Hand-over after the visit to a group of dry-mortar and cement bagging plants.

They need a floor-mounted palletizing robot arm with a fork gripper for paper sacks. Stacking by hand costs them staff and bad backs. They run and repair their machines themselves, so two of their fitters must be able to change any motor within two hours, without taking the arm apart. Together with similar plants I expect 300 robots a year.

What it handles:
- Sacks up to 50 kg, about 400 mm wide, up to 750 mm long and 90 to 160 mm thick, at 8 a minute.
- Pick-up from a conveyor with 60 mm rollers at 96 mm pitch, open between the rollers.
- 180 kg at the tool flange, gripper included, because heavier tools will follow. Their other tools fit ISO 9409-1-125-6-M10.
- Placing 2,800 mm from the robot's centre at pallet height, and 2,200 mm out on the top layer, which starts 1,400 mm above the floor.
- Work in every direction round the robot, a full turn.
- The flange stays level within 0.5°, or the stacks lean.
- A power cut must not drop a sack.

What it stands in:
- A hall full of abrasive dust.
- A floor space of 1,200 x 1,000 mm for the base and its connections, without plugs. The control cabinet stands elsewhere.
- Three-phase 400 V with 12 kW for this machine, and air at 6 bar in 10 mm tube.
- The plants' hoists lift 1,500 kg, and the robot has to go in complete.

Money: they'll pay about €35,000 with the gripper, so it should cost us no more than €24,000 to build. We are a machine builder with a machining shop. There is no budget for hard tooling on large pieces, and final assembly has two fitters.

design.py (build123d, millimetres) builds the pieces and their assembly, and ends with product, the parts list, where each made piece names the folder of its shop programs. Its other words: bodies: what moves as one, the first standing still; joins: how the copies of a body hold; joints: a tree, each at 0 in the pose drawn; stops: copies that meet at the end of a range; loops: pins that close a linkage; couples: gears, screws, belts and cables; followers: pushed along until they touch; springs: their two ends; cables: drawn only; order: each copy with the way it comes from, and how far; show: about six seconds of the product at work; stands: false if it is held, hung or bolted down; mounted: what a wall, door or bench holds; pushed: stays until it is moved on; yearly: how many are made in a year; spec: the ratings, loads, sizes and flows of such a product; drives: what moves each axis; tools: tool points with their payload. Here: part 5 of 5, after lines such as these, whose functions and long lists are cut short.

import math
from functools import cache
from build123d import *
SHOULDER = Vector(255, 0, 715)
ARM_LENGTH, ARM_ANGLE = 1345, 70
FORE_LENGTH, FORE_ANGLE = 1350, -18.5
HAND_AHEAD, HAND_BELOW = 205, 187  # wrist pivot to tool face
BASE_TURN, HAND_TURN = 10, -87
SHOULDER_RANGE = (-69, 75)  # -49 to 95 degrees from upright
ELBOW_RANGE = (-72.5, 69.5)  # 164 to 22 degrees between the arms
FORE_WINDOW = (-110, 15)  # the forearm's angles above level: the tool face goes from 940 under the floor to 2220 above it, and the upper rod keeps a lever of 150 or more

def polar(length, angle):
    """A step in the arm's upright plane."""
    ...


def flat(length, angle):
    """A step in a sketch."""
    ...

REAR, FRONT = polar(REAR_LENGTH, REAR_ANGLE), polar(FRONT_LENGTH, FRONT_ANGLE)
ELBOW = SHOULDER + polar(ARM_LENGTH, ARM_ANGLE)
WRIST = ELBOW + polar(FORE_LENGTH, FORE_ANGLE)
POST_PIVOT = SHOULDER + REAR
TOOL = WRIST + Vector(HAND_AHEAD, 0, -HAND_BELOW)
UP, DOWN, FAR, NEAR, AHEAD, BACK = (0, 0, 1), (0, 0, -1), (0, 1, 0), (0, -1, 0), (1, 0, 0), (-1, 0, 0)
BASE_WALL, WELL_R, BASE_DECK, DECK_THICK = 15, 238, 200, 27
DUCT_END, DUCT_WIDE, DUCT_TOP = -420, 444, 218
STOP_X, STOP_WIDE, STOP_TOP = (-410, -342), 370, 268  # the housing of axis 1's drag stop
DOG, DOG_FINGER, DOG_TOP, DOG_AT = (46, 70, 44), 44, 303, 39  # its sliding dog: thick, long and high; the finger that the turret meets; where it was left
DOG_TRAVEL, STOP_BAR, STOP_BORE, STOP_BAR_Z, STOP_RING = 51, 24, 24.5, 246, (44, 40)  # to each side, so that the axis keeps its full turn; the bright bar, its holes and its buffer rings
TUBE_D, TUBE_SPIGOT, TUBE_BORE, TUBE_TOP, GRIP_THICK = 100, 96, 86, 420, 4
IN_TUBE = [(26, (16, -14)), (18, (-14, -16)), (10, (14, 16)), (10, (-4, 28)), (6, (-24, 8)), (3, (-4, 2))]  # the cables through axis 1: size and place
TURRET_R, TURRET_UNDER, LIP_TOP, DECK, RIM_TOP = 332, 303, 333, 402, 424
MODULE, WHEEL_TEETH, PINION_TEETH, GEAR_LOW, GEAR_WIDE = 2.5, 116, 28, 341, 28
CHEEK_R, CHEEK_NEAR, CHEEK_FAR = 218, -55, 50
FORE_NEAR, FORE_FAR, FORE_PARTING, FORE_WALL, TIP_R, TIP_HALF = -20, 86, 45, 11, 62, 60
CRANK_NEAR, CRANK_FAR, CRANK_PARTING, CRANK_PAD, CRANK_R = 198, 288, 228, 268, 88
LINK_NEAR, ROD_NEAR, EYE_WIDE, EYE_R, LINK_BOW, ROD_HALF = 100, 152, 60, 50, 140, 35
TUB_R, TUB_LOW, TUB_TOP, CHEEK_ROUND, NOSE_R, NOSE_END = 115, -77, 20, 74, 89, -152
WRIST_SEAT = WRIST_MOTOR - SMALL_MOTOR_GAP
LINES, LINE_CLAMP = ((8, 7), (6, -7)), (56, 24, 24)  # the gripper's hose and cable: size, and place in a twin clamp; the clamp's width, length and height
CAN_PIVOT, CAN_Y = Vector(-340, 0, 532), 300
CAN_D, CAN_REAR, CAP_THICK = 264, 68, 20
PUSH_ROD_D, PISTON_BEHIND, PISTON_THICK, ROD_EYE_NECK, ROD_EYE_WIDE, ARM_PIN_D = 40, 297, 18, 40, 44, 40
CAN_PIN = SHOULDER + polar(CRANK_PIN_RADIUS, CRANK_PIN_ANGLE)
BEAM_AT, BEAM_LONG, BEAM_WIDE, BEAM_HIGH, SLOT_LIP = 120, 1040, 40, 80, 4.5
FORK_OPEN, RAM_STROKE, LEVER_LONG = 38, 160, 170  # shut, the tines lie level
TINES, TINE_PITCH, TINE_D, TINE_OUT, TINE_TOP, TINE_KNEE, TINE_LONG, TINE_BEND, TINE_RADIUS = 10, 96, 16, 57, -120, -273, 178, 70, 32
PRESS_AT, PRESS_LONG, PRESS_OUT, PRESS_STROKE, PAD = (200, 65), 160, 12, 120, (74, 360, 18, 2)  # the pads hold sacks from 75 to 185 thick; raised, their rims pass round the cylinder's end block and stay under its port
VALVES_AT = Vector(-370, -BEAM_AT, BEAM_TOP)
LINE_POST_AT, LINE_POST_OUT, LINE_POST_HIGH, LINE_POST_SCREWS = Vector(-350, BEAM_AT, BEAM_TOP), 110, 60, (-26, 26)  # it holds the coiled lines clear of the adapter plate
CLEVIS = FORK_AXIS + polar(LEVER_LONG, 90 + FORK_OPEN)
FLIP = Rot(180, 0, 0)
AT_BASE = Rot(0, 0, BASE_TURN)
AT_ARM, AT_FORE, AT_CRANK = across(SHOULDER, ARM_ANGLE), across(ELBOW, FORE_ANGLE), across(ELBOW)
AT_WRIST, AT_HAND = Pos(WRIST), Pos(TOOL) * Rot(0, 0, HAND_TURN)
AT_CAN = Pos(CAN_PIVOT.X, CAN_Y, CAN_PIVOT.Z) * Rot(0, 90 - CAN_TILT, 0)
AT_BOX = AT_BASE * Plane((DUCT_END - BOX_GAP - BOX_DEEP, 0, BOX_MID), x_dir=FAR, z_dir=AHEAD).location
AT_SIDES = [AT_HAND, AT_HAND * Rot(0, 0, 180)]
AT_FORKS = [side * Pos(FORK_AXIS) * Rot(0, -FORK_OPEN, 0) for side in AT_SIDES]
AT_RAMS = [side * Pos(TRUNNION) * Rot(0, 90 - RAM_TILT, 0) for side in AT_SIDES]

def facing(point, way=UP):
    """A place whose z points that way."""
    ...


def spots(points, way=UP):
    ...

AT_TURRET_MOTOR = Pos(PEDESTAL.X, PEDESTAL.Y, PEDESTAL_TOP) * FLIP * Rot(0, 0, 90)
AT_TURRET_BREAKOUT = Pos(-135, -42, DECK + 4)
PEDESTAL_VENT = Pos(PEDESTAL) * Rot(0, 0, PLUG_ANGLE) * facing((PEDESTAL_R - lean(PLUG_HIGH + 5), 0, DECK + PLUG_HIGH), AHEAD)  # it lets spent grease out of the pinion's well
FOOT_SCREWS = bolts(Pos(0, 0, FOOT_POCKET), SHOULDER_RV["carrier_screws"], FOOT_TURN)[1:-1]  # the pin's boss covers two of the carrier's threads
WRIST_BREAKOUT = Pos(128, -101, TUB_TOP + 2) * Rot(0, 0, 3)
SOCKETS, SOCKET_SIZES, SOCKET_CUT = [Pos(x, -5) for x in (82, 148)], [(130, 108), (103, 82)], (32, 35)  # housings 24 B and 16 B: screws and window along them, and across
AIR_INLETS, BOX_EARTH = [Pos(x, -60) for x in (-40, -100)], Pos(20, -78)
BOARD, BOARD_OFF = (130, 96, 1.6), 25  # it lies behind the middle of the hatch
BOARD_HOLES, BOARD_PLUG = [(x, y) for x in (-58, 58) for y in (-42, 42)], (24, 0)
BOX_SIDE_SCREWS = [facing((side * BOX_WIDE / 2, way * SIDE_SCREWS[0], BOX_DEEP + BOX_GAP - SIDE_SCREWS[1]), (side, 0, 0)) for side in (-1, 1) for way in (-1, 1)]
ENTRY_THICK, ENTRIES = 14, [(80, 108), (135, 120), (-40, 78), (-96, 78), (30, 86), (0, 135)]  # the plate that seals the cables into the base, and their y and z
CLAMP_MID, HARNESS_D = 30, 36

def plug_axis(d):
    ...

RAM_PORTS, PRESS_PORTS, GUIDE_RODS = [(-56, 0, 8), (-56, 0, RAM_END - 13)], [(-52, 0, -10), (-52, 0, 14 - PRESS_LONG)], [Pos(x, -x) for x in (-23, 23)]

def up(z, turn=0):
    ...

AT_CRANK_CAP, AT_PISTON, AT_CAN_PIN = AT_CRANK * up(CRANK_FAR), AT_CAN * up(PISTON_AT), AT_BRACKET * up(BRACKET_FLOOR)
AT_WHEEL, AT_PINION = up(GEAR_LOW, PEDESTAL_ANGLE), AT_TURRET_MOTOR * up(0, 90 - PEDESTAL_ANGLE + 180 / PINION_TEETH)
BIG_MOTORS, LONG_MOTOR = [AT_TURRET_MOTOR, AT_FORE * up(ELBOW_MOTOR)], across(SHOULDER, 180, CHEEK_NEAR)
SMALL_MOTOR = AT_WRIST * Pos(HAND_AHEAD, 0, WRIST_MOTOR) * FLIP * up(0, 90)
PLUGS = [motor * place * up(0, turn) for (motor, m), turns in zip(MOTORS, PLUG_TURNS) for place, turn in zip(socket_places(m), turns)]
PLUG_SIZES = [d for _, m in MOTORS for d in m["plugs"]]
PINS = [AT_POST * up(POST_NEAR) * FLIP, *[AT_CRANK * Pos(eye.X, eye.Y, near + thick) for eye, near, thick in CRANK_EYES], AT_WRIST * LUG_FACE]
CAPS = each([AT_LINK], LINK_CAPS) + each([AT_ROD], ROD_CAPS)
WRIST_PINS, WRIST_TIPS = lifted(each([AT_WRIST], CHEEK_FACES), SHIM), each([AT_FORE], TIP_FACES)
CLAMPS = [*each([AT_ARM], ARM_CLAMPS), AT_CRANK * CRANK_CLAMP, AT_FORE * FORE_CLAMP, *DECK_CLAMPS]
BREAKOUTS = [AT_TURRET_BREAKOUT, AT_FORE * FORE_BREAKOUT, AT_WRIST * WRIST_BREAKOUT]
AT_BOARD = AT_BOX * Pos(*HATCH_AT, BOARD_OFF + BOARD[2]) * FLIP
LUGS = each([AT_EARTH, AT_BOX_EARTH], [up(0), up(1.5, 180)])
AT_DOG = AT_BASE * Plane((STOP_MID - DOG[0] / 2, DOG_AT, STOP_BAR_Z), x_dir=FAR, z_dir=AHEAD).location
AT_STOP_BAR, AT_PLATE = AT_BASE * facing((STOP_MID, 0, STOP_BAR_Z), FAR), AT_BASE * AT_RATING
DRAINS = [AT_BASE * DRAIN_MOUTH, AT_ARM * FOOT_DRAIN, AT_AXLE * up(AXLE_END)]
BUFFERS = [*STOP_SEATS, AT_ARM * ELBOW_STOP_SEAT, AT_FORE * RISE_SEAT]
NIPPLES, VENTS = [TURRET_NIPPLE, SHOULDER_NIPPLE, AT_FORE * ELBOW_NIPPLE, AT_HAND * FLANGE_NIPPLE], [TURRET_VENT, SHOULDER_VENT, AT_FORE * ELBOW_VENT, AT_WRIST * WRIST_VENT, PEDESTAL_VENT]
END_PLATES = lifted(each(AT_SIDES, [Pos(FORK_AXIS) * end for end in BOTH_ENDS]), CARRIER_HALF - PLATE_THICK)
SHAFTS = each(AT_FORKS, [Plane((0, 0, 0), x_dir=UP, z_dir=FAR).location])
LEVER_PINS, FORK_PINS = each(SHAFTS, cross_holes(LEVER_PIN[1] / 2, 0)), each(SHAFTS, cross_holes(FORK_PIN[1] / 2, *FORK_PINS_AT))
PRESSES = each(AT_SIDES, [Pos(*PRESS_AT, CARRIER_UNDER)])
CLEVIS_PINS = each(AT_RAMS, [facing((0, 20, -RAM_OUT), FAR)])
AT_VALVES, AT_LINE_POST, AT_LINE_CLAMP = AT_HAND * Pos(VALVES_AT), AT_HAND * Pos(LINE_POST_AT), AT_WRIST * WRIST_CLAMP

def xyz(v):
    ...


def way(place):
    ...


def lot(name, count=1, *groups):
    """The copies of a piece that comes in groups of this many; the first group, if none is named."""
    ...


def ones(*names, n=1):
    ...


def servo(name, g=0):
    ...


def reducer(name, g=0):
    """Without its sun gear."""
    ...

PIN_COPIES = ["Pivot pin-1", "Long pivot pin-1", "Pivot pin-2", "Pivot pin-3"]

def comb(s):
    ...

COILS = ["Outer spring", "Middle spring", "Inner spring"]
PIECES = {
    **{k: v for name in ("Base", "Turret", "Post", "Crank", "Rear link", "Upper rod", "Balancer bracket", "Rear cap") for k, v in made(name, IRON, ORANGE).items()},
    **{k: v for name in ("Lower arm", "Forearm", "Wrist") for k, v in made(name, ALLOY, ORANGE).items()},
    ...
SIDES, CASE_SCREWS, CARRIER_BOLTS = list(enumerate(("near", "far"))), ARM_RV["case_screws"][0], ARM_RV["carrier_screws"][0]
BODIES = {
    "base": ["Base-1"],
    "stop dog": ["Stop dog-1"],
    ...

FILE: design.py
for s, side in SIDES:
    BODIES |= {f"{side} fork": ones("Fork shaft", "Lever", "Lever pin", n=s + 1) + comb(s) + lot("Rail screw", 4, s)
               + [copy for name in ("Fork arm", "Fork pin", "Fork spacer", "Fork bearing inner ring") for copy in lot(name, 2, s)],
               f"{side} barrel": lot("Fork cylinder barrel", 1, s), f"{side} piston": ones("Fork cylinder rod", "Clevis pin", "Clevis nut", n=s + 1),
               f"{side} pad": ones("Press cylinder rod", "Press pad", n=s + 1) + lot("Pad screw", 4, s)}


def pressed(pieces, into):
    return [[a, b, "press"] for a, b in zip(pieces, into * (len(pieces) // len(into)) if len(into) == 1 else into)]


JOINS = [
    *pressed(["Cable tube-1"], ["Base-1"]), *pressed(lot("Cable grip", 3), ["Cable tube-1"]), *pressed(lot("Trunnion bush", 4), lot("Trunnion block", 4)),
    *pressed(lot("Clinch nut", 10) + lot("Standoff", 4), ["Connector box-1"]), *pressed(["Tube seal-1", *lot("Post dowel", 2), *lot("Bracket dowel", 2)], ["Turret-1"]),
    *pressed(["Arm pin-1", "Can pin-1"], ["Lower arm-1", "Balancer bracket-1"]), *pressed(["Crank seal-1", *lot("Crank bearing cup", 2)], ["Crank-1"]),
    *pressed(lot("Pivot seal", 2) + lot("Pivot bearing cup", 4), ["Rear link-1"]), *pressed(lot("Pivot seal", 2, 1) + lot("Pivot bearing cup", 4, 1), ["Upper rod-1"]),
    *pressed(lot("Wrist seal", 2) + lot("Pivot bearing cup", 2, 4), ["Forearm-1"]), *pressed(lot("Stop ring", 2), ["Stop bar-1"]),
    *pressed(ones("Wheel bearing inner ring", "Pinion bearing inner ring"), ones("Turret reducer sun", "Pinion")),
    *[[lid, "Connector box-1", "weld"] for lid in lot("Box lid", 2)], ["Box gasket-1", "Base-1", "glue"],
    *pressed(lot("Eye bush", 2), ["Rear cap-1"]), *pressed(["Guide bush-1"], ["Front cap-1"]), *pressed(["Rod eye bush-1"], ["Rod eye-1"]),
    *pressed(["Centring ring-1", "Tool dowel-1"], ["Adapter plate-1"]), *pressed(lot("Fork bearing outer ring", 4), lot("End plate", 4)),
    *pressed(lot("Lever pin", 2), lot("Lever", 2)), *pressed(lot("Fork pin", 4), lot("Fork arm", 4)),
    *[pair for s, _ in SIDES for pair in pressed(lot("Lever pin", 1, s) + lot("Fork pin", 2, s), lot("Fork shaft", 1, s))],
    *pressed(lot("Beam cap", 4), ["Beam-2", "Beam-1", "Beam-1", "Beam-2"]),
    *[[tine, other, "weld"] for s, _ in SIDES for tine in lot("Tine", TINES, s) for other in lot("Rail", 2, s) + lot("Side sheet", 1, s)],
]


def joint(name, on, moves, at, axis, limits=None, kind="hinge", **more):
    return {"name": name, "type": kind, "on": on, "moves": moves, "at": xyz(at), "axis": xyz(axis), **({"range": list(limits)} if limits else {}), **more}


def loop(first, second, at, axis=FAR):
    return {"between": [first, second], "at": xyz(at), "axis": xyz(axis)}


def beside(point, y):
    return point + Vector(0, y, 0)


LINK_MID, ROD_MID, DOG_RANGE = LINK_NEAR + EYE_WIDE / 2, ROD_NEAR + EYE_WIDE / 2, (-DOG_TRAVEL - DOG_AT, DOG_TRAVEL - DOG_AT)
JOINTS = [
    joint("turret", "base", "turret", (0, 0, TURRET_UNDER), UP, (BASE_TURN - 180, BASE_TURN + 180)),
    joint("shoulder", "turret", "lower arm", beside(SHOULDER, CHEEK_FAR), FAR, SHOULDER_RANGE, after={"elbow": FORE_ANGLE - FORE_WINDOW[0] - SHOULDER_RANGE[1]}),
    joint("elbow", "lower arm", "forearm", beside(ELBOW, FORE_FAR), FAR, ELBOW_RANGE, after={"shoulder": FORE_ANGLE - FORE_WINDOW[0] - ELBOW_RANGE[1]}),
    joint("stop dog", "base", "stop dog", AT_DOG.position, way(AT_STOP_BAR), DOG_RANGE, "slide"),
    joint("wrist pivot", "forearm", "wrist", WRIST, FAR),
    joint("flange", "wrist", "hand", TOOL + Vector(0, 0, HAND_BELOW + WRIST_SEAT), UP, (-360, 360)),
    joint("rear link pivot", "turret", "rear link", beside(POST_PIVOT, LINK_MID), FAR),
    joint("crank pivot", "lower arm", "crank", beside(ELBOW, (CRANK_NEAR + CRANK_FAR) / 2), FAR),
    joint("rod pivot", "crank", "upper rod", beside(ELBOW + FRONT, ROD_MID), FAR),
    joint("can pivot", "turret", "can", AT_CAN.position, FAR),
    joint("balancer", "can", "push rod", AT_PISTON.position, way(AT_CAN), kind="slide"),
    joint("centre wheel", "turret", "centre wheel", AT_WHEEL.position, UP),
    joint("turret motor", "turret", "turret rotor", AT_PINION.position, UP),
    joint("shoulder motor", "turret", "shoulder rotor", LONG_MOTOR.position, FAR),
    joint("elbow motor", "forearm", "elbow rotor", BIG_MOTORS[1].position, FAR),
    joint("flange motor", "wrist", "wrist rotor", SMALL_MOTOR.position, UP),
]
LOOPS = [loop("rear link", "crank", beside(ELBOW + REAR, LINK_MID)), loop("upper rod", "wrist", beside(WRIST + FRONT, ROD_MID)), loop("push rod", "lower arm", beside(CAN_PIN, CAN_Y))]
# The ratings are the reducers', and at the elbow the motor's at 80% efficiency. The balancer takes 1.2 kN m off the shoulder at 30 degrees of lean, 2.6 at 60 and 4.2 at 95;
# with the rated load and the forearm level, 6.0 kN m at most are left to the drive.
DRIVES = [{"joint": "turret", "by": ["Servo stator-1", "Servo rotor-1"], "rated": 3130, "peak": 7840, "speed": 120, "brake": True},
          {"joint": "shoulder", "by": ["Shoulder servo stator-1", "Shoulder servo rotor-1"], "rated": 7000, "peak": 17400, "speed": 98, "brake": True},
          {"joint": "elbow", "by": ["Servo stator-2", "Servo rotor-2"], "rated": 4400, "peak": 11000, "speed": 110, "brake": True},
          {"joint": "flange", "by": ["Wrist servo stator-1", "Wrist servo rotor-1"], "rated": 410, "peak": 1030, "speed": 280, "brake": True}]
for s, side in SIDES:
    JOINTS += [joint(f"{side} fork", "hand", f"{side} fork", SHAFTS[s].position, way(SHAFTS[s])),
               joint(f"{side} trunnion", "hand", f"{side} barrel", AT_RAMS[s].position, way(SHAFTS[s])),
               joint(f"{side} grip", f"{side} barrel", f"{side} piston", AT_RAMS[s].position, way(AT_RAMS[s]), (0, RAM_STROKE), "slide"),
               joint(f"{side} press", "hand", f"{side} pad", PRESSES[s].position, DOWN, (0, PRESS_STROKE), "slide")]
    LOOPS += [loop(f"{side} piston", f"{side} fork", (AT_SIDES[s] * Pos(CLEVIS)).position, way(SHAFTS[s]))]
    DRIVES += [{"joint": f"{side} grip", "by": ones("Fork cylinder barrel", "Fork cylinder rod", n=s + 1), "rated": 1680, "peak": 1870, "speed": 400},  # at 6 bar; the throttles set this speed, at which a fork brings 2.1 J into the cushion
               {"joint": f"{side} press", "by": ones("Press cylinder barrel", "Press cylinder rod", n=s + 1), "rated": 340, "peak": 390, "speed": 200}]  # at 2 bar
COUPLES = [{"follows": "centre wheel", "drive": "turret", "ratio": -35, "between": ["Turret reducer sun-1", "Turret reducer crankshaft-1"], "unit": True},
           {"follows": "turret motor", "drive": "centre wheel", "ratio": -WHEEL_TEETH / PINION_TEETH, "between": ["Pinion-1", "Centre wheel-1"]},
           {"follows": "shoulder motor", "drive": "shoulder", "ratio": 183, "between": ["Shoulder reducer sun-1", "Shoulder reducer crankshaft-1"], "unit": True},
           {"follows": "elbow motor", "drive": "elbow", "ratio": -159, "between": ["Arm reducer sun-1", "Arm reducer crankshaft-1"], "unit": True},
           {"follows": "flange motor", "drive": "flange", "ratio": 61, "between": ["Wrist reducer sun-1", "Wrist reducer crankshaft-1"], "unit": True}]


# ---- Order of assembly
def put(names, come=None, travel=100):
    """A step; the copies come from this direction, or along a place's z."""
    step = {"put": [names] if isinstance(names, str) else names}
    return step if come is None else step | {"from": way(come) if isinstance(come, Location) else xyz(come), "travel": travel}


def group(name, steps, come, travel):
    return [{"group": name, "steps": steps}, put(f"@{name}", come, travel)]


def motor_steps(name, motor, gear, screw, ring, screws, place, travel, bearing=()):
    """A motor takes its gear on the bench, so it goes in and comes out with the joint left whole."""
    geared = group(f"{name} gear", [put(gear), put(bearing, place * FLIP, 160)], place, 90) if bearing else [put(gear, place, 90)]
    return [put(ring, place * FLIP, 20), *group(name, [put(motor), *geared, put(screw, place, 150)], place * FLIP, travel), put(screws, place * FLIP, 60)]


def buffer_steps(k):
    return [put(f"Buffer-{k + 1}", BUFFERS[k], 30), put(lot("Buffer screw", 2, k), BUFFERS[k], 60)]


def eye_steps(k):
    """On the press, with its faced side on the anvil, an eye takes both bearings, with their shim centred by a mandrel between them, and then its seal."""
    inner, outer = (ones("Pivot bearing cup", "Pivot bearing cone", n=2 * k + n) for n in (1, 2))
    return [put(inner, CAPS[k], 80), put(f"Pivot shim-{k + 1}", CAPS[k], 50), put(outer, CAPS[k], 60), put(f"Pivot seal-{k + 1}", CAPS[k] * FLIP, 40)]


def pivot_steps(k):
    return [put(PIN_COPIES[k], PINS[k], 170), put(lot("Pin screw", 4, k), PINS[k], 50),
            put(f"Pivot nut-{k + 1}", CAPS[k], 40), put(f"Pivot cap-{k + 1}", CAPS[k], 40), put(lot("Cap screw", 4, k), CAPS[k], 40)]


def carrier_steps(s):
    along, n = END_PLATES[2 * s:2 * s + 2], s + 1
    shaft = [put(f"Fork shaft-{n}"), put(f"Lever-{n}", along[0], 240), put(f"Lever pin-{n}", LEVER_PINS[s], 70)]
    for e, end in enumerate(along, 2 * s + 1):
        shaft += group(f"end plate {e}", [put(f"End plate-{e}"), put(ones("Fork bearing outer ring", "Fork bearing inner ring", n=e), end, 30)], end, 70)
        shaft += [put(f"Fork spacer-{e}", end, 40), put(f"Fork arm-{e}", end, 40), put(f"Fork pin-{e}", FORK_PINS[e - 1], 70)]
    ram = [put(ones("Fork cylinder barrel", "Fork cylinder rod", n=n))]
    for e, end in enumerate(along, 2 * s + 1):
        ram += group(f"trunnion {e}", [put(f"Trunnion block-{e}"), put(f"Trunnion bush-{e}", end, 30)], end, 40)
    return [put(f"Carrier plate-{n}"), *group(f"fork {n}", shaft, DOWN, 200), put(lot("End plate screw", 4, s), UP, 50), *group(f"cylinder {n}", ram, UP, 150),
            put(lot("Block screw", 4, s), DOWN, 40), put(f"Clevis pin-{n}", CLEVIS_PINS[s], 62), put(f"Clevis nut-{n}", CLEVIS_PINS[s] * FLIP, 25),
            put(ones("Press cylinder barrel", "Press cylinder rod", n=n), DOWN, 60), put(lot("Press screw", 4, s), UP, 40)]


def comb_steps(s):
    outward = AT_FORKS[s] * facing((0, 0, 0), AHEAD)
    welded = [put(lot("Rail", 2, s)), put(lot("Tine", TINES, s), outward * FLIP, 60), put(f"Side sheet-{s + 1}", outward * FLIP, 30)]
    return [*group(f"comb {s + 1}", welded, AT_FORKS[s] * FLIP, 150), put(lot("Rail screw", 4, s), outward, 50)]


BOX_OUT, HAND_X = AT_BOX * FLIP, AT_HAND * facing((0, 0, 0), AHEAD)
# The base stands on trestles until the turret is screwed on, so that its inside is reached from below; only then is it lifted down, by eye bolts in its feet, and anchored
ORDER = [
    put("Base-1"), put("Cable tube-1", UP, 130), *[put(grip, DOWN, 30) for grip in lot("Cable grip", 3)], put("Base O-ring-1", UP, 250), put("Drain plug-1", DRAINS[0], 20),
    put(["Stop dog-1", *lot("Stop ring", 2)], UP, 60), put("Stop bar-1", AT_STOP_BAR, STOP_WIDE), put("Stop bar screw-1", UP, 20), put("Rating plate-1", AT_PLATE, 10), put(lot("Rating plate screw", 4), AT_PLATE, 15),
    *group("turret", [put("Turret-1"), put("Tube seal-1", DOWN, 170), put("Turret case O-ring-1", DOWN, 90),
                      *group("turret reducer", [put(reducer("Turret reducer") + ones("Turret reducer sun", "Turret reducer sun bearing")), put("Centre wheel-1", UP, 50), put(lot("Wheel screw", 6), UP, 50),
                                                put(ones("Wheel bearing inner ring", "Wheel bearing outer ring"), UP, 30)], DOWN, 170),
                      put(lot("Turret case screw", 16), DOWN, 120)], UP, 260),
    put(lot("Base screw", 12), DOWN, 80), put(lot("Anchor bolt", 8), UP, 100), put(ones("Grease nipple", "Vent plug"), UP, 20), put(ones("Grease nipple", "Vent plug", n=2), NEAR, 20), put("Vent plug-5", PEDESTAL_VENT, 20),
    put(["Turret breakout-1", *lot("Harness clamp", 2, 2)], UP, 30), put(lot("Harness screw", 2, 4, 5, 6), UP, 40), *buffer_steps(0), *buffer_steps(1),
    put(lot("Post dowel", 2), UP, 40), put("Post-1", UP, 40), put(lot("Post screw", 4), UP, 70), put(lot("Bracket dowel", 2), BACK, 40),
    *group("bracket", [put("Balancer bracket-1"), put("Can pin-1", FAR, 150), put(lot("Keeper screw", 2), NEAR, 70)], BACK, 40), put(lot("Bracket screw", 4), BACK, 80),
    put("Shoulder case O-ring-1", FAR, 100), put(reducer("Shoulder reducer"), FAR, 120), put(lot("Arm case screw", CASE_SCREWS), FAR, 90),
    *group("lower arm", [put("Lower arm-1"), put("Arm pin-1", FAR, 100), put("Drain plug-2", FAR, 50), *buffer_steps(2), put(ones("Shoulder carrier O-ring", "Arm carrier O-ring"), NEAR, 100)], FAR, 120),
    put(lot("Foot washer", len(FOOT_SCREWS)), FAR, 50), put(lot("Foot screw", len(FOOT_SCREWS)), FAR, 100),
    *motor_steps("shoulder motor", servo("Shoulder servo"), "Shoulder reducer sun-1", "Sun screw-1", "Motor O-ring-2", lot("Motor screw", 4, 1), LONG_MOTOR, 200),
    *group("forearm", [put("Forearm-1"), put("Arm case O-ring-1", FAR, 60), put(reducer("Arm reducer"), FAR, 120), put(lot("Arm case screw", CASE_SCREWS, 1), FAR, 90),
                       put(ones("Grease nipple", "Vent plug", n=3), NEAR, 25), *buffer_steps(3),
                       *[step for e, tip in enumerate(WRIST_TIPS) for step in (put(ones("Pivot bearing cup", "Pivot bearing cone", n=9 + e), tip, 50), put(f"Wrist seal-{e + 1}", tip, 30))]], NEAR, 120),
    put("Axle O-ring-1", FAR, 50), put("Crank axle-1", FAR, 60), put(lot("Head screw", CARRIER_BOLTS), FAR, 100), put("Drain plug-3", FAR, 20),
    *motor_steps("elbow motor", servo("Servo", 1), "Arm reducer sun-1", "Sun screw-2", "Motor O-ring-3", lot("Motor screw", 4, 2), BIG_MOTORS[1], 200),
    *group("crank", [put("Crank-1"), put("Crank bearing cup-2", FAR, 50), put(ones("Crank bearing cup", "Crank bearing cone"), NEAR, 50), put("Crank seal-1", NEAR, 30)], FAR, 120),
    put("Crank spacer-1", FAR, 70), put("Crank shim-1", FAR, 50), put("Crank bearing cone-2", FAR, 60), put("Crank nut-1", FAR, 40), put("Crank cap-1", FAR, 40), put(lot("Crank cap screw", 6), FAR, 40),
    *group("wrist", [put("Wrist-1"), put("Vent plug-4", VENTS[3], 20), put("Wrist case O-ring-1", DOWN, 70), put(reducer("Wrist reducer"), DOWN, 110), put(lot("Wrist case screw", 12), DOWN, 80),
                     *group("tool flange", [put("Tool flange-1"), put("Flange O-ring-1", UP, 20), put("Grease nipple-4", DOWN, 20)], DOWN, 30), put(lot("Flange screw", 12), DOWN, 60)], AHEAD, 180),
    *[step for e, pin in enumerate(WRIST_PINS) for step in (*group(f"wrist pin {e + 1}", [put(f"Wrist pin-{e + 1}"), put(f"Wrist shim-{e + 1}", pin * FLIP, 120)], pin, 130), put(lot("Pin screw", 4, 4 + e), pin, 40))],
    *group("rear link", [put("Rear link-1"), *eye_steps(0), *eye_steps(1)], polar(1, ARM_ANGLE + 90), 200), *pivot_steps(0), *pivot_steps(1),
    *group("upper rod", [put("Upper rod-1"), *eye_steps(2), *eye_steps(3)], UP, 200), *pivot_steps(2), *pivot_steps(3),
    *motor_steps("wrist motor", servo("Wrist servo"), "Wrist reducer sun-1", "Wrist sun screw-1", "Wrist motor O-ring-1", lot("Wrist motor screw", 4), SMALL_MOTOR, 450),
    *motor_steps("turret motor", servo("Servo"), "Pinion-1", "Pinion screw-1", "Motor O-ring-1", lot("Motor screw", 4), AT_TURRET_MOTOR, 220, ones("Pinion bearing inner ring", "Pinion bearing outer ring")),
    *group("balancer", [put("Rear cap-1"), put("Eye bush-1", FAR, 70), put("Eye bush-2", NEAR, 70), put("Can-1", AT_CAN, 40), put(lot("Rear cap screw", 6), AT_CAN * FLIP, 70),
                        put(ones(*COILS), AT_CAN, 440),  # the can is greased, and a press holds the piston while the front cap goes on
                        *group("piston", [put("Push rod-1"), put("Piston-1", AT_CAN * FLIP, 30), put("Piston screw-1", AT_CAN * FLIP, 60), put("Guide ring-1") | {"in_place": "wound"}], AT_CAN, 120),
                        *group("front cap", [put("Front cap-1"), put("Guide bush-1", AT_CAN, 40)], AT_CAN, 240), put(lot("Front cap screw", 6), AT_CAN, 50), put("Rod stud-1", AT_CAN, 40),
                        *group("rod eye", [put("Rod eye-1"), put("Rod eye bush-1", FAR, 60)], AT_CAN, 40)], FAR, 150),  # the jack screws hold the piston 29 back, so both eyes slide onto their pins unloaded
    put(ones("Arm pin washer", "Can pin washer"), FAR, 20), put(ones("Arm pin screw", "Can pin screw"), FAR, 40), put(lot("Blanking screw", 2), AT_CAN, 30),  # in place of the jack screws
    put(lot("Harness clamp", 3), FAR, 40), put(["Harness clamp-4", "Arm breakout-1"], NEAR, 40), put("Arm breakout-2", UP, 20),
    put(lot("Harness screw", 6), FAR, 40), put(lot("Harness screw", 2, 3, 7), NEAR, 40), put(lot("Harness screw", 2, 8), UP, 40),
    put("Line clamp-1", AT_LINE_CLAMP, 20), put(lot("Line clamp screw", 2), AT_LINE_CLAMP, 40),
    *[put(ones("Power plug", "Motor plug", n=k + 1), PLUGS[2 * k], 25) for k in range(3)], put(["Motor plug-4", "Motor plug-5"], PLUGS[6], 25),
    put("Cable entry plate-1", BOX_OUT, 30), put(lot("Entry plate screw", 6), BOX_OUT, 40), put("Earth lug-1", BOX_OUT, 20), put("Earth lug-2", BOX_OUT, 20), put("Earth screw-1", BOX_OUT, 30),
    put("Box gasket-1", BOX_OUT, 30), put(lot("Box cleat", 2), BOX_OUT, 20), put(lot("Cleat screw", 4), BOX_OUT, 50), put(lot("Box pillar", 4), BOX_OUT, 30),
    *group("connector box", [put("Connector box-1"), put("Box lid-1", UP, 20), put("Box lid-2", DOWN, 20), put(lot("Clinch nut", 10), AT_BOX, 20), put(lot("Standoff", 4), BOX_OUT, 40),
                             put(ones("Power socket", "Socket housing"), BOX_OUT, 40), put(lot("Socket screw", 8), BOX_OUT, 30), put(lot("Air inlet", 2), BOX_OUT, 40), put(lot("Air inlet nut", 2), AT_BOX, 40),
                             put("Battery board-1", AT_BOX, 130), put(lot("Board screw", 4), AT_BOX, 30),
                             put("Box earth screw-1", BOX_OUT, 30), put("Earth lug-3", AT_BOX, 30), put("Earth lug-4", AT_BOX, 30), put("Box earth nut-1", AT_BOX, 30)], BOX_OUT, 160),
    put(lot("Box screw", 4), BOX_OUT, 30), *[put(lot("Box side screw", 2, k), AT_BOX * BOX_SIDE_SCREWS[2 * k], 20) for k in (0, 1)],
    put("Hatch gasket-1", BOX_OUT, 20), put("Hatch-1", BOX_OUT, 20), put(lot("Hatch screw", 2), BOX_OUT, 30),  # the battery lead is plugged in through the hatch
    *group("gripper", [put(lot("Beam", 2)), put(lot("Slot nut", 16), HAND_X, BEAM_LONG), put(lot("Beam cap", 2), HAND_X, 30), put(lot("Beam cap", 2, 1), HAND_X * FLIP, 30),
                       put(lot("Riser", 2), UP, 30), put("Adapter plate-1", UP, 30), put(lot("Riser screw", 4), UP, 90), put(ones("Centring ring", "Tool dowel"), UP, 40),
                       put(ones("Valve island", "Line post"), UP, 30), put(lot("Valve screw", 2) + lot("Line post screw", 2), UP, 40),
                       *[step for s, _ in SIDES for step in group(f"carrier {s + 1}", carrier_steps(s), DOWN, 200)], put(lot("Carrier screw", 8), DOWN, 220)], DOWN, 100),
    put(lot("Adapter screw", 6), DOWN, 50), put(lot("Press pad", 2), DOWN, 40), put(lot("Pad screw", 8), DOWN, 30), *comb_steps(0), *comb_steps(1),
]


# ---- Cables
def cable(d, finish, *runs):
    """A run is a body and its stations: points, or places that the cable passes along their z."""
    stations = [(body, s) for body, *rest in runs for s in rest]
    points = [s.position if isinstance(s, Location) else Vector(s) for _, s in stations]
    ways = [way(s) if isinstance(s, Location) else xyz(((points[k + 1] - points[k]).normalized() + (points[k] - points[k - 1]).normalized()).normalized()) for k, (_, s) in enumerate(stations)]
    return {"d": d, "finish": finish, "through": [[body, xyz(p), w] for (body, _), p, w in zip(stations, points, ways)]}


def within(frame, *stations):
    return [frame * s if isinstance(s, Location) else (frame * Pos(s)).position for s in stations]


def through_base(k, finish, start, in_box, via, bend, entry):
    """From the connector box through the entry plate and up the tube of axis 1 to the turret's breakout."""
    (d, (x, y)), low = IN_TUBE[k], BASE_DECK - DECK_THICK
    grommet = spots([(DUCT_END + along, *ENTRIES[k]) for along in (-ENTRY_THICK - 2, 2)], AHEAD)
    return cable(d, finish, ("base", start, *within(AT_BASE, *in_box, *grommet, *via), facing((x - bend, y, low - bend), AHEAD), facing((x, y, low)), facing((x, y, low + 20))),
                 ("turret", facing((x, y, TUBE_TOP + 10)), facing((BREAKOUT_FRONT, *entry), BACK)))


def clamped(k, toward=1):
    """Both mouths of a harness clamp."""
    return within(CLAMPS[k], *spots([(0, y * toward, CLAMP_MID) for y in (-20, 20)], (0, toward, 0)))


def plug_exit(k):
    return PLUGS[k] * facing((0, -72, plug_axis(PLUG_SIZES[k])), NEAR)


def to_cylinder(d, finish, start, via, end, body="hand"):
    """From the valve island's inner side to a cylinder."""
    return cable(d, finish, ("hand", *within(AT_HAND, facing(VALVES_AT + Vector(start), FAR), *via)), (body, end))


def to_hand(k, finish, z, r, y):
    """From the wrist's breakout round its motor and down through the twin clamp, then as one strand of a twin coil to the gripper's post and the valve island.
    The coil is 290 long at rest and holds 2300 of line; at 360 degrees either way it lies round the nose and is drawn out to 1050 at most, and it is too thick to enter the gap at the flange"""
    (d, x), (radius, turns), mid = LINES[k], LINE_COIL, LINE_CLAMP[1] / 2
    clamp = within(AT_LINE_CLAMP, *spots([(x, along, LINE_CLAMP[2] / 2) for along in (-mid - 4, mid + 4)], FAR))
    post = within(AT_LINE_POST, *spots([(along, LINE_POST_OUT + x, LINE_POST_HIGH) for along in (mid + 4, -mid - 4)], BACK))
    first, last = (AT_LINE_CLAMP * Pos(0, mid + 2 * radius, LINE_CLAMP[2] / 2)).position, (AT_LINE_POST * Pos(mid + 2 * radius, LINE_POST_OUT, LINE_POST_HIGH + radius)).position
    axis, pitch = Plane(first, x_dir=Vector(UP).cross(last - first), z_dir=last - first).location * Pos(-radius, 0), (last - first).length / (turns + 0.5)
    coil = [axis * Rot(0, 0, -90 * q) * facing((radius - x * (q in (0, 4 * turns)), 0, pitch * (q / 4 + k / 2)), (0, -1, pitch / (2 * math.pi * radius))) for q in range(4 * turns + 1)]
    round_motor = [Vector(HAND_AHEAD, 0, TUB_TOP + 8) + flat(r, angle) for angle in (-75, -40, -5, 30)]
    return cable(d, finish, ("wrist", *within(AT_WRIST, WRIST_BREAKOUT * facing((26, 8, z), AHEAD), *round_motor, (r + 182, r + 24, 16)), *clamp),
                 ("hand", *coil, *post, *within(AT_HAND, (-435 - x, 175 + x / 2, 3 - x / 2), (-452 - x, 70, 6 - x), (-400, -10, 2 - x), (-300 - x, -50 + x, -8 - x), (-276 - x, -BEAM_AT + 22 + y, -28), facing(VALVES_AT + Vector(60, y, 28), BACK))))


def ram_port(s, k):
    return AT_RAMS[s] * Pos(RAM_PORTS[k]) * Pos(8, 0, -18)


def press_port(s, k):
    return PRESSES[s] * facing(PRESS_PORTS[k], AHEAD)


BREAKOUT_FRONT, BREAKOUT_TOP = AT_TURRET_BREAKOUT.position.X + 26, AT_TURRET_BREAKOUT.position.Z + 170
SLEEVE, RUBBER, HOSE, TUBE = "white plastic", "black rubber", "black plastic", "light grey plastic"
LUG_END, LINE_COIL = facing((26, 0, 4), AHEAD), (30, 12)  # the twin coil's radius and turns
CRANK_SLACK, WRIST_SLACK = (730, 460, 1810), (-30, -220, 70)  # the harness bows out sideways to these points, so that it follows the crank and the wrist to their stops
BOARD_LEAD = AT_BOARD * facing((BOARD_PLUG[0] + 10, BOARD_PLUG[1], BOARD[2] + 3), AHEAD)
# Supply: the cabinet's fused drives give each motor three phases at 400 V, 26 A rated and 55 A peak at most (axis 4: 8 and 21 A), through the power socket (12 contacts of 70 A),
# the power cable (9 x 6 mm2 and 3 x 1.5 mm2, insulated for 125 C) and the motors' power plugs (60 A; axis 4: 30 A).
# The signal socket is shorter, so that the two plugs can't be swapped. It and the signal cable carry, on 51 of 72 contacts, the four encoders with their 5 V 1 A rail (16),
# the temperature sensors (8), the four brakes (8; 1.2 A each from the fused 24 V 10 A rail), the four valve coils (5; 0.3 A), the eight reed switches (9) and five screens.
# The battery board feeds only the encoders' battery pins, by a pair of its own: 3.4 V and 30 uA each while the cabinet is off, so a cell lasts 20 months of standstill.
# The stop button at the cabinet cuts the drives and the brakes' 24 V.
# Earth runs from the power socket to the box's stud, on to the base's stud, both on bare metal, and up to the harness, which earths each motor's case.
# The turret's breakout feeds motors 1 and 2, the forearm's motor 3, the wrist's motor 4 and the gripper. Air comes at 6 bar by the first inlet; the second is a spare.
# In the tube of axis 1 the cables are loose greased cores, which twist over its length; each is drawn as one round cable
CABLES = [
    through_base(0, RUBBER, AT_BOX * SOCKETS[0] * up(18), [], [(-330, 70, 100)], 90, (-38, 556)),
    through_base(1, RUBBER, AT_BOX * SOCKETS[1] * up(18), [], [(-340, 120, 135)], 55, (-38, 526)),
    through_base(2, HOSE, AT_BOX * AIR_INLETS[0] * up(20), [], [], 110, (-13, 542)),
    through_base(3, HOSE, AT_BOX * AIR_INLETS[1] * up(20), [], [(-260, -30, 50)], 125, (-13, 520)),
    through_base(4, "green plastic", LUGS[0] * LUG_END, [(-434, 76, 33), (-466, 84, 50), (-478, 52, 78)], [(-370, 24, 96)], 35, (-13, 500)),
    through_base(5, RUBBER, BOARD_LEAD, [(-528, -30, 164), (-505, -6, 152)], [(-280, 10, 150)], 36, (-24, 510)),
    cable(6, "green plastic", ("base", *within(AT_BOX, SOCKETS[0] * Pos(0, -44, 18), (92, -66, 40), (78, -78, 18)), LUGS[2] * LUG_END * FLIP)),
    cable(6, "green plastic", ("base", LUGS[3] * LUG_END, *within(AT_BASE, (-515, -36, 30), (-455, -36, 28)), LUGS[1] * LUG_END * FLIP)),
    cable(16, SLEEVE, ("turret", plug_exit(0), (88, -236, 726), (70, -130, 650), facing((0, -71, 650), BACK), facing((-66, -71, 648), BACK), facing((-122, -52, BREAKOUT_TOP), DOWN))),
    cable(8, SLEEVE, ("turret", plug_exit(1), (80, -270, 870), (70, -130, 720), facing((0, -70, 690), BACK), facing((-72, -70, 682), BACK), facing((-145, -52, BREAKOUT_TOP), DOWN))),
    cable(16, SLEEVE, ("turret", plug_exit(2), (108, -310, 555), (78, -150, 490), (10, -66, 480), facing((BREAKOUT_FRONT, -62, 480), BACK))),
    cable(8, RUBBER, ("turret", plug_exit(3), (120, -440, 570), (85, -270, 490), (76, -150, 458), (10, -66, 456), facing((BREAKOUT_FRONT, -62, 456), BACK))),
    cable(HARNESS_D, SLEEVE, ("turret", facing((BREAKOUT_FRONT, -26, 444), (0.5, 0.85, 0)), facing((-56, 84, 438), (0.45, 0.9, 0)), *clamped(4), *clamped(5), (350, 312, 455), (390, 450, 640)),
          ("lower arm", *clamped(0, -1), *clamped(1, -1), CRANK_SLACK), ("crank", *clamped(2, -1), (838, 282, 2295), (792, 170, 2398), (824, 35, 2362)),
          ("forearm", (922, -66, 2190), BREAKOUTS[1] * facing((0, 22, 32), NEAR))),
    cable(16, SLEEVE, ("forearm", plug_exit(4), *within(AT_FORE, (200, -20, -110)), BREAKOUTS[1] * facing((-26, 0, 38), AHEAD))),
    cable(8, SLEEVE, ("forearm", plug_exit(5), *within(AT_FORE, (160, -118, -350), (280, -70, -220)), BREAKOUTS[1] * facing((0, 0, 54), DOWN))),
    cable(HARNESS_D, SLEEVE, ("forearm", BREAKOUTS[1] * facing((0, -22, 32), (0.45, -0.9, 0)), (1125, -112, 1760), (1300, -115, 1708), *clamped(3, -1), (1740, -140, 1665)),
          ("wrist", *within(AT_WRIST, WRIST_SLACK), BREAKOUTS[2] * facing((-9, -22, 32), (0.7, 0.7, 0)))),
    cable(10, RUBBER, ("wrist", plug_exit(6), *within(AT_WRIST, (110, -100, 136), (68, -100, 100)), BREAKOUTS[2] * facing((-26, 0, 42), AHEAD))),
    cable(7, RUBBER, ("wrist", plug_exit(7), *within(AT_WRIST, (102, -118, 140)), BREAKOUTS[2] * facing((-8, -14, 54), DOWN))),
    to_hand(0, HOSE, 24, 118, 6),
    to_hand(1, RUBBER, 40, 106, -8),
]
CABLES += [to_cylinder(6, TUBE, (-4, 20, 13), [(-358, -58, -36), (-343, -22, -34)], ram_port(1, 0), "far barrel"),
           to_cylinder(6, TUBE, (-11, 20, 13), [(-410, -45, -32), (-490, -14, -22)], ram_port(1, 1), "far barrel"),
           to_cylinder(6, TUBE, (3, 20, 13), [(-305, -42, -52), (200, -42, -46), (310, -22, -38)], ram_port(0, 0), "near barrel"),
           to_cylinder(6, TUBE, (9, 20, 13), [(-305, -50, -52), (200, -50, -46), (400, -38, -32), (480, -22, -22)], ram_port(0, 1), "near barrel")]
for k in (0, 1):
    CABLES += [to_cylinder(6, HOSE, (15 + 6 * k, 20, 13), [(-300, -56 - 6 * k, -58), (-60, -50 - 8 * k, -75), (60, 40, -146 - 105 * k)], press_port(0, k)),
               to_cylinder(6, HOSE, (27 + 6 * k, 20, 13), [(-290, -68 - 7 * k, -52 - 8 * k), (-180, -74 - 9 * k, -78), (-112 + 16 * k, -70 - 6 * k, -121 - 105 * k)], press_port(1, k))]
CABLES += [to_cylinder(3, RUBBER, (42, 18, 30), [(-360, -70, -18), (-460, -62, -45)], AT_RAMS[1] * facing((0, 34.5, 100), NEAR), "far barrel"),
           to_cylinder(3, RUBBER, (47, 18, 26), [(-280, -88, -40), (200, -88, -45), (440, -72, -42)], AT_RAMS[0] * facing((0, -34.5, 100), FAR), "near barrel"),
           to_cylinder(3, RUBBER, (52, 18, 14), [(-270, -86, -50), (-200, -93, -100), (-130, -93, -150)], PRESSES[1] * facing((-27, 0, -65), AHEAD)),
           to_cylinder(3, RUBBER, (57, 18, 20), [(-270, -82, -44), (-20, -20, -70), (100, 45, -185)], PRESSES[0] * facing((-27, 0, -65), AHEAD))]


def pose(seconds, turret, shoulder, elbow, flange, shut=0):
    gripper = {f"{side} {name}": shut * stroke for _, side in SIDES for name, stroke in (("grip", RAM_STROKE), ("press", PRESS_STROKE))}
    return {"move": {"turret": turret, "shoulder": shoulder, "elbow": elbow, "flange": flange, **gripper}, "seconds": seconds}

product = {
    "name": "Four-axis palletizing robot with sack fork gripper",
    "yearly": 300,
    "pieces": PIECES,
    "bodies": BODIES,
    "joins": JOINS,
    "joints": JOINTS,
    "loops": LOOPS,
    "couples": COUPLES,
    "followers": [{"joint": "stop dog", "between": ["Stop dog-1", "Turret-1"], "pushed": True}],
    "stops": [{"joint": "stop dog", "at": at, "between": ["Stop dog-1", ring]} for at, ring in zip(DOG_RANGE, ("Stop ring-2", "Stop ring-1"))]
    + [{"joint": f"{side} grip", "at": at, "between": ones("Fork cylinder rod", "Fork cylinder barrel", n=s + 1)} for s, side in SIDES for at in (0, RAM_STROKE)],
    "drives": DRIVES,
    "springs": [{"copy": name, "from": ["can", xyz((AT_CAN * up(CAN_REAR)).position)], "to": ["push rod", xyz((AT_PISTON * up(-PISTON_THICK)).position)]} for name in ones(*COILS)],
    "tools": [{"on": "Tool flange-1", "at": xyz(TOOL), "payload_kg": 180}],
    "cables": CABLES,
    "order": ORDER,
    "show": [pose(1, 0, 14, 8, 0), pose(0.6, 0, 14, 8, 0, 1),
             pose(1, -40, -8, 5, 30, 1), pose(1.2, -85, 30, -22, 90, 1), pose(0.6, -85, 30, -22, 90),
             pose(1.6, 0, 0, 0, 0)],
    "stands": False,
    "mounted": ["Base-1", *lot("Anchor bolt", 8)],
    "spec": {"grams": 1170000, "volts": 400, "watts": 12000, "mates": [["Tool flange-1", "PCD 125"]]},  # the mass is an estimate: 1100 kg and 70 kg of gripper
}
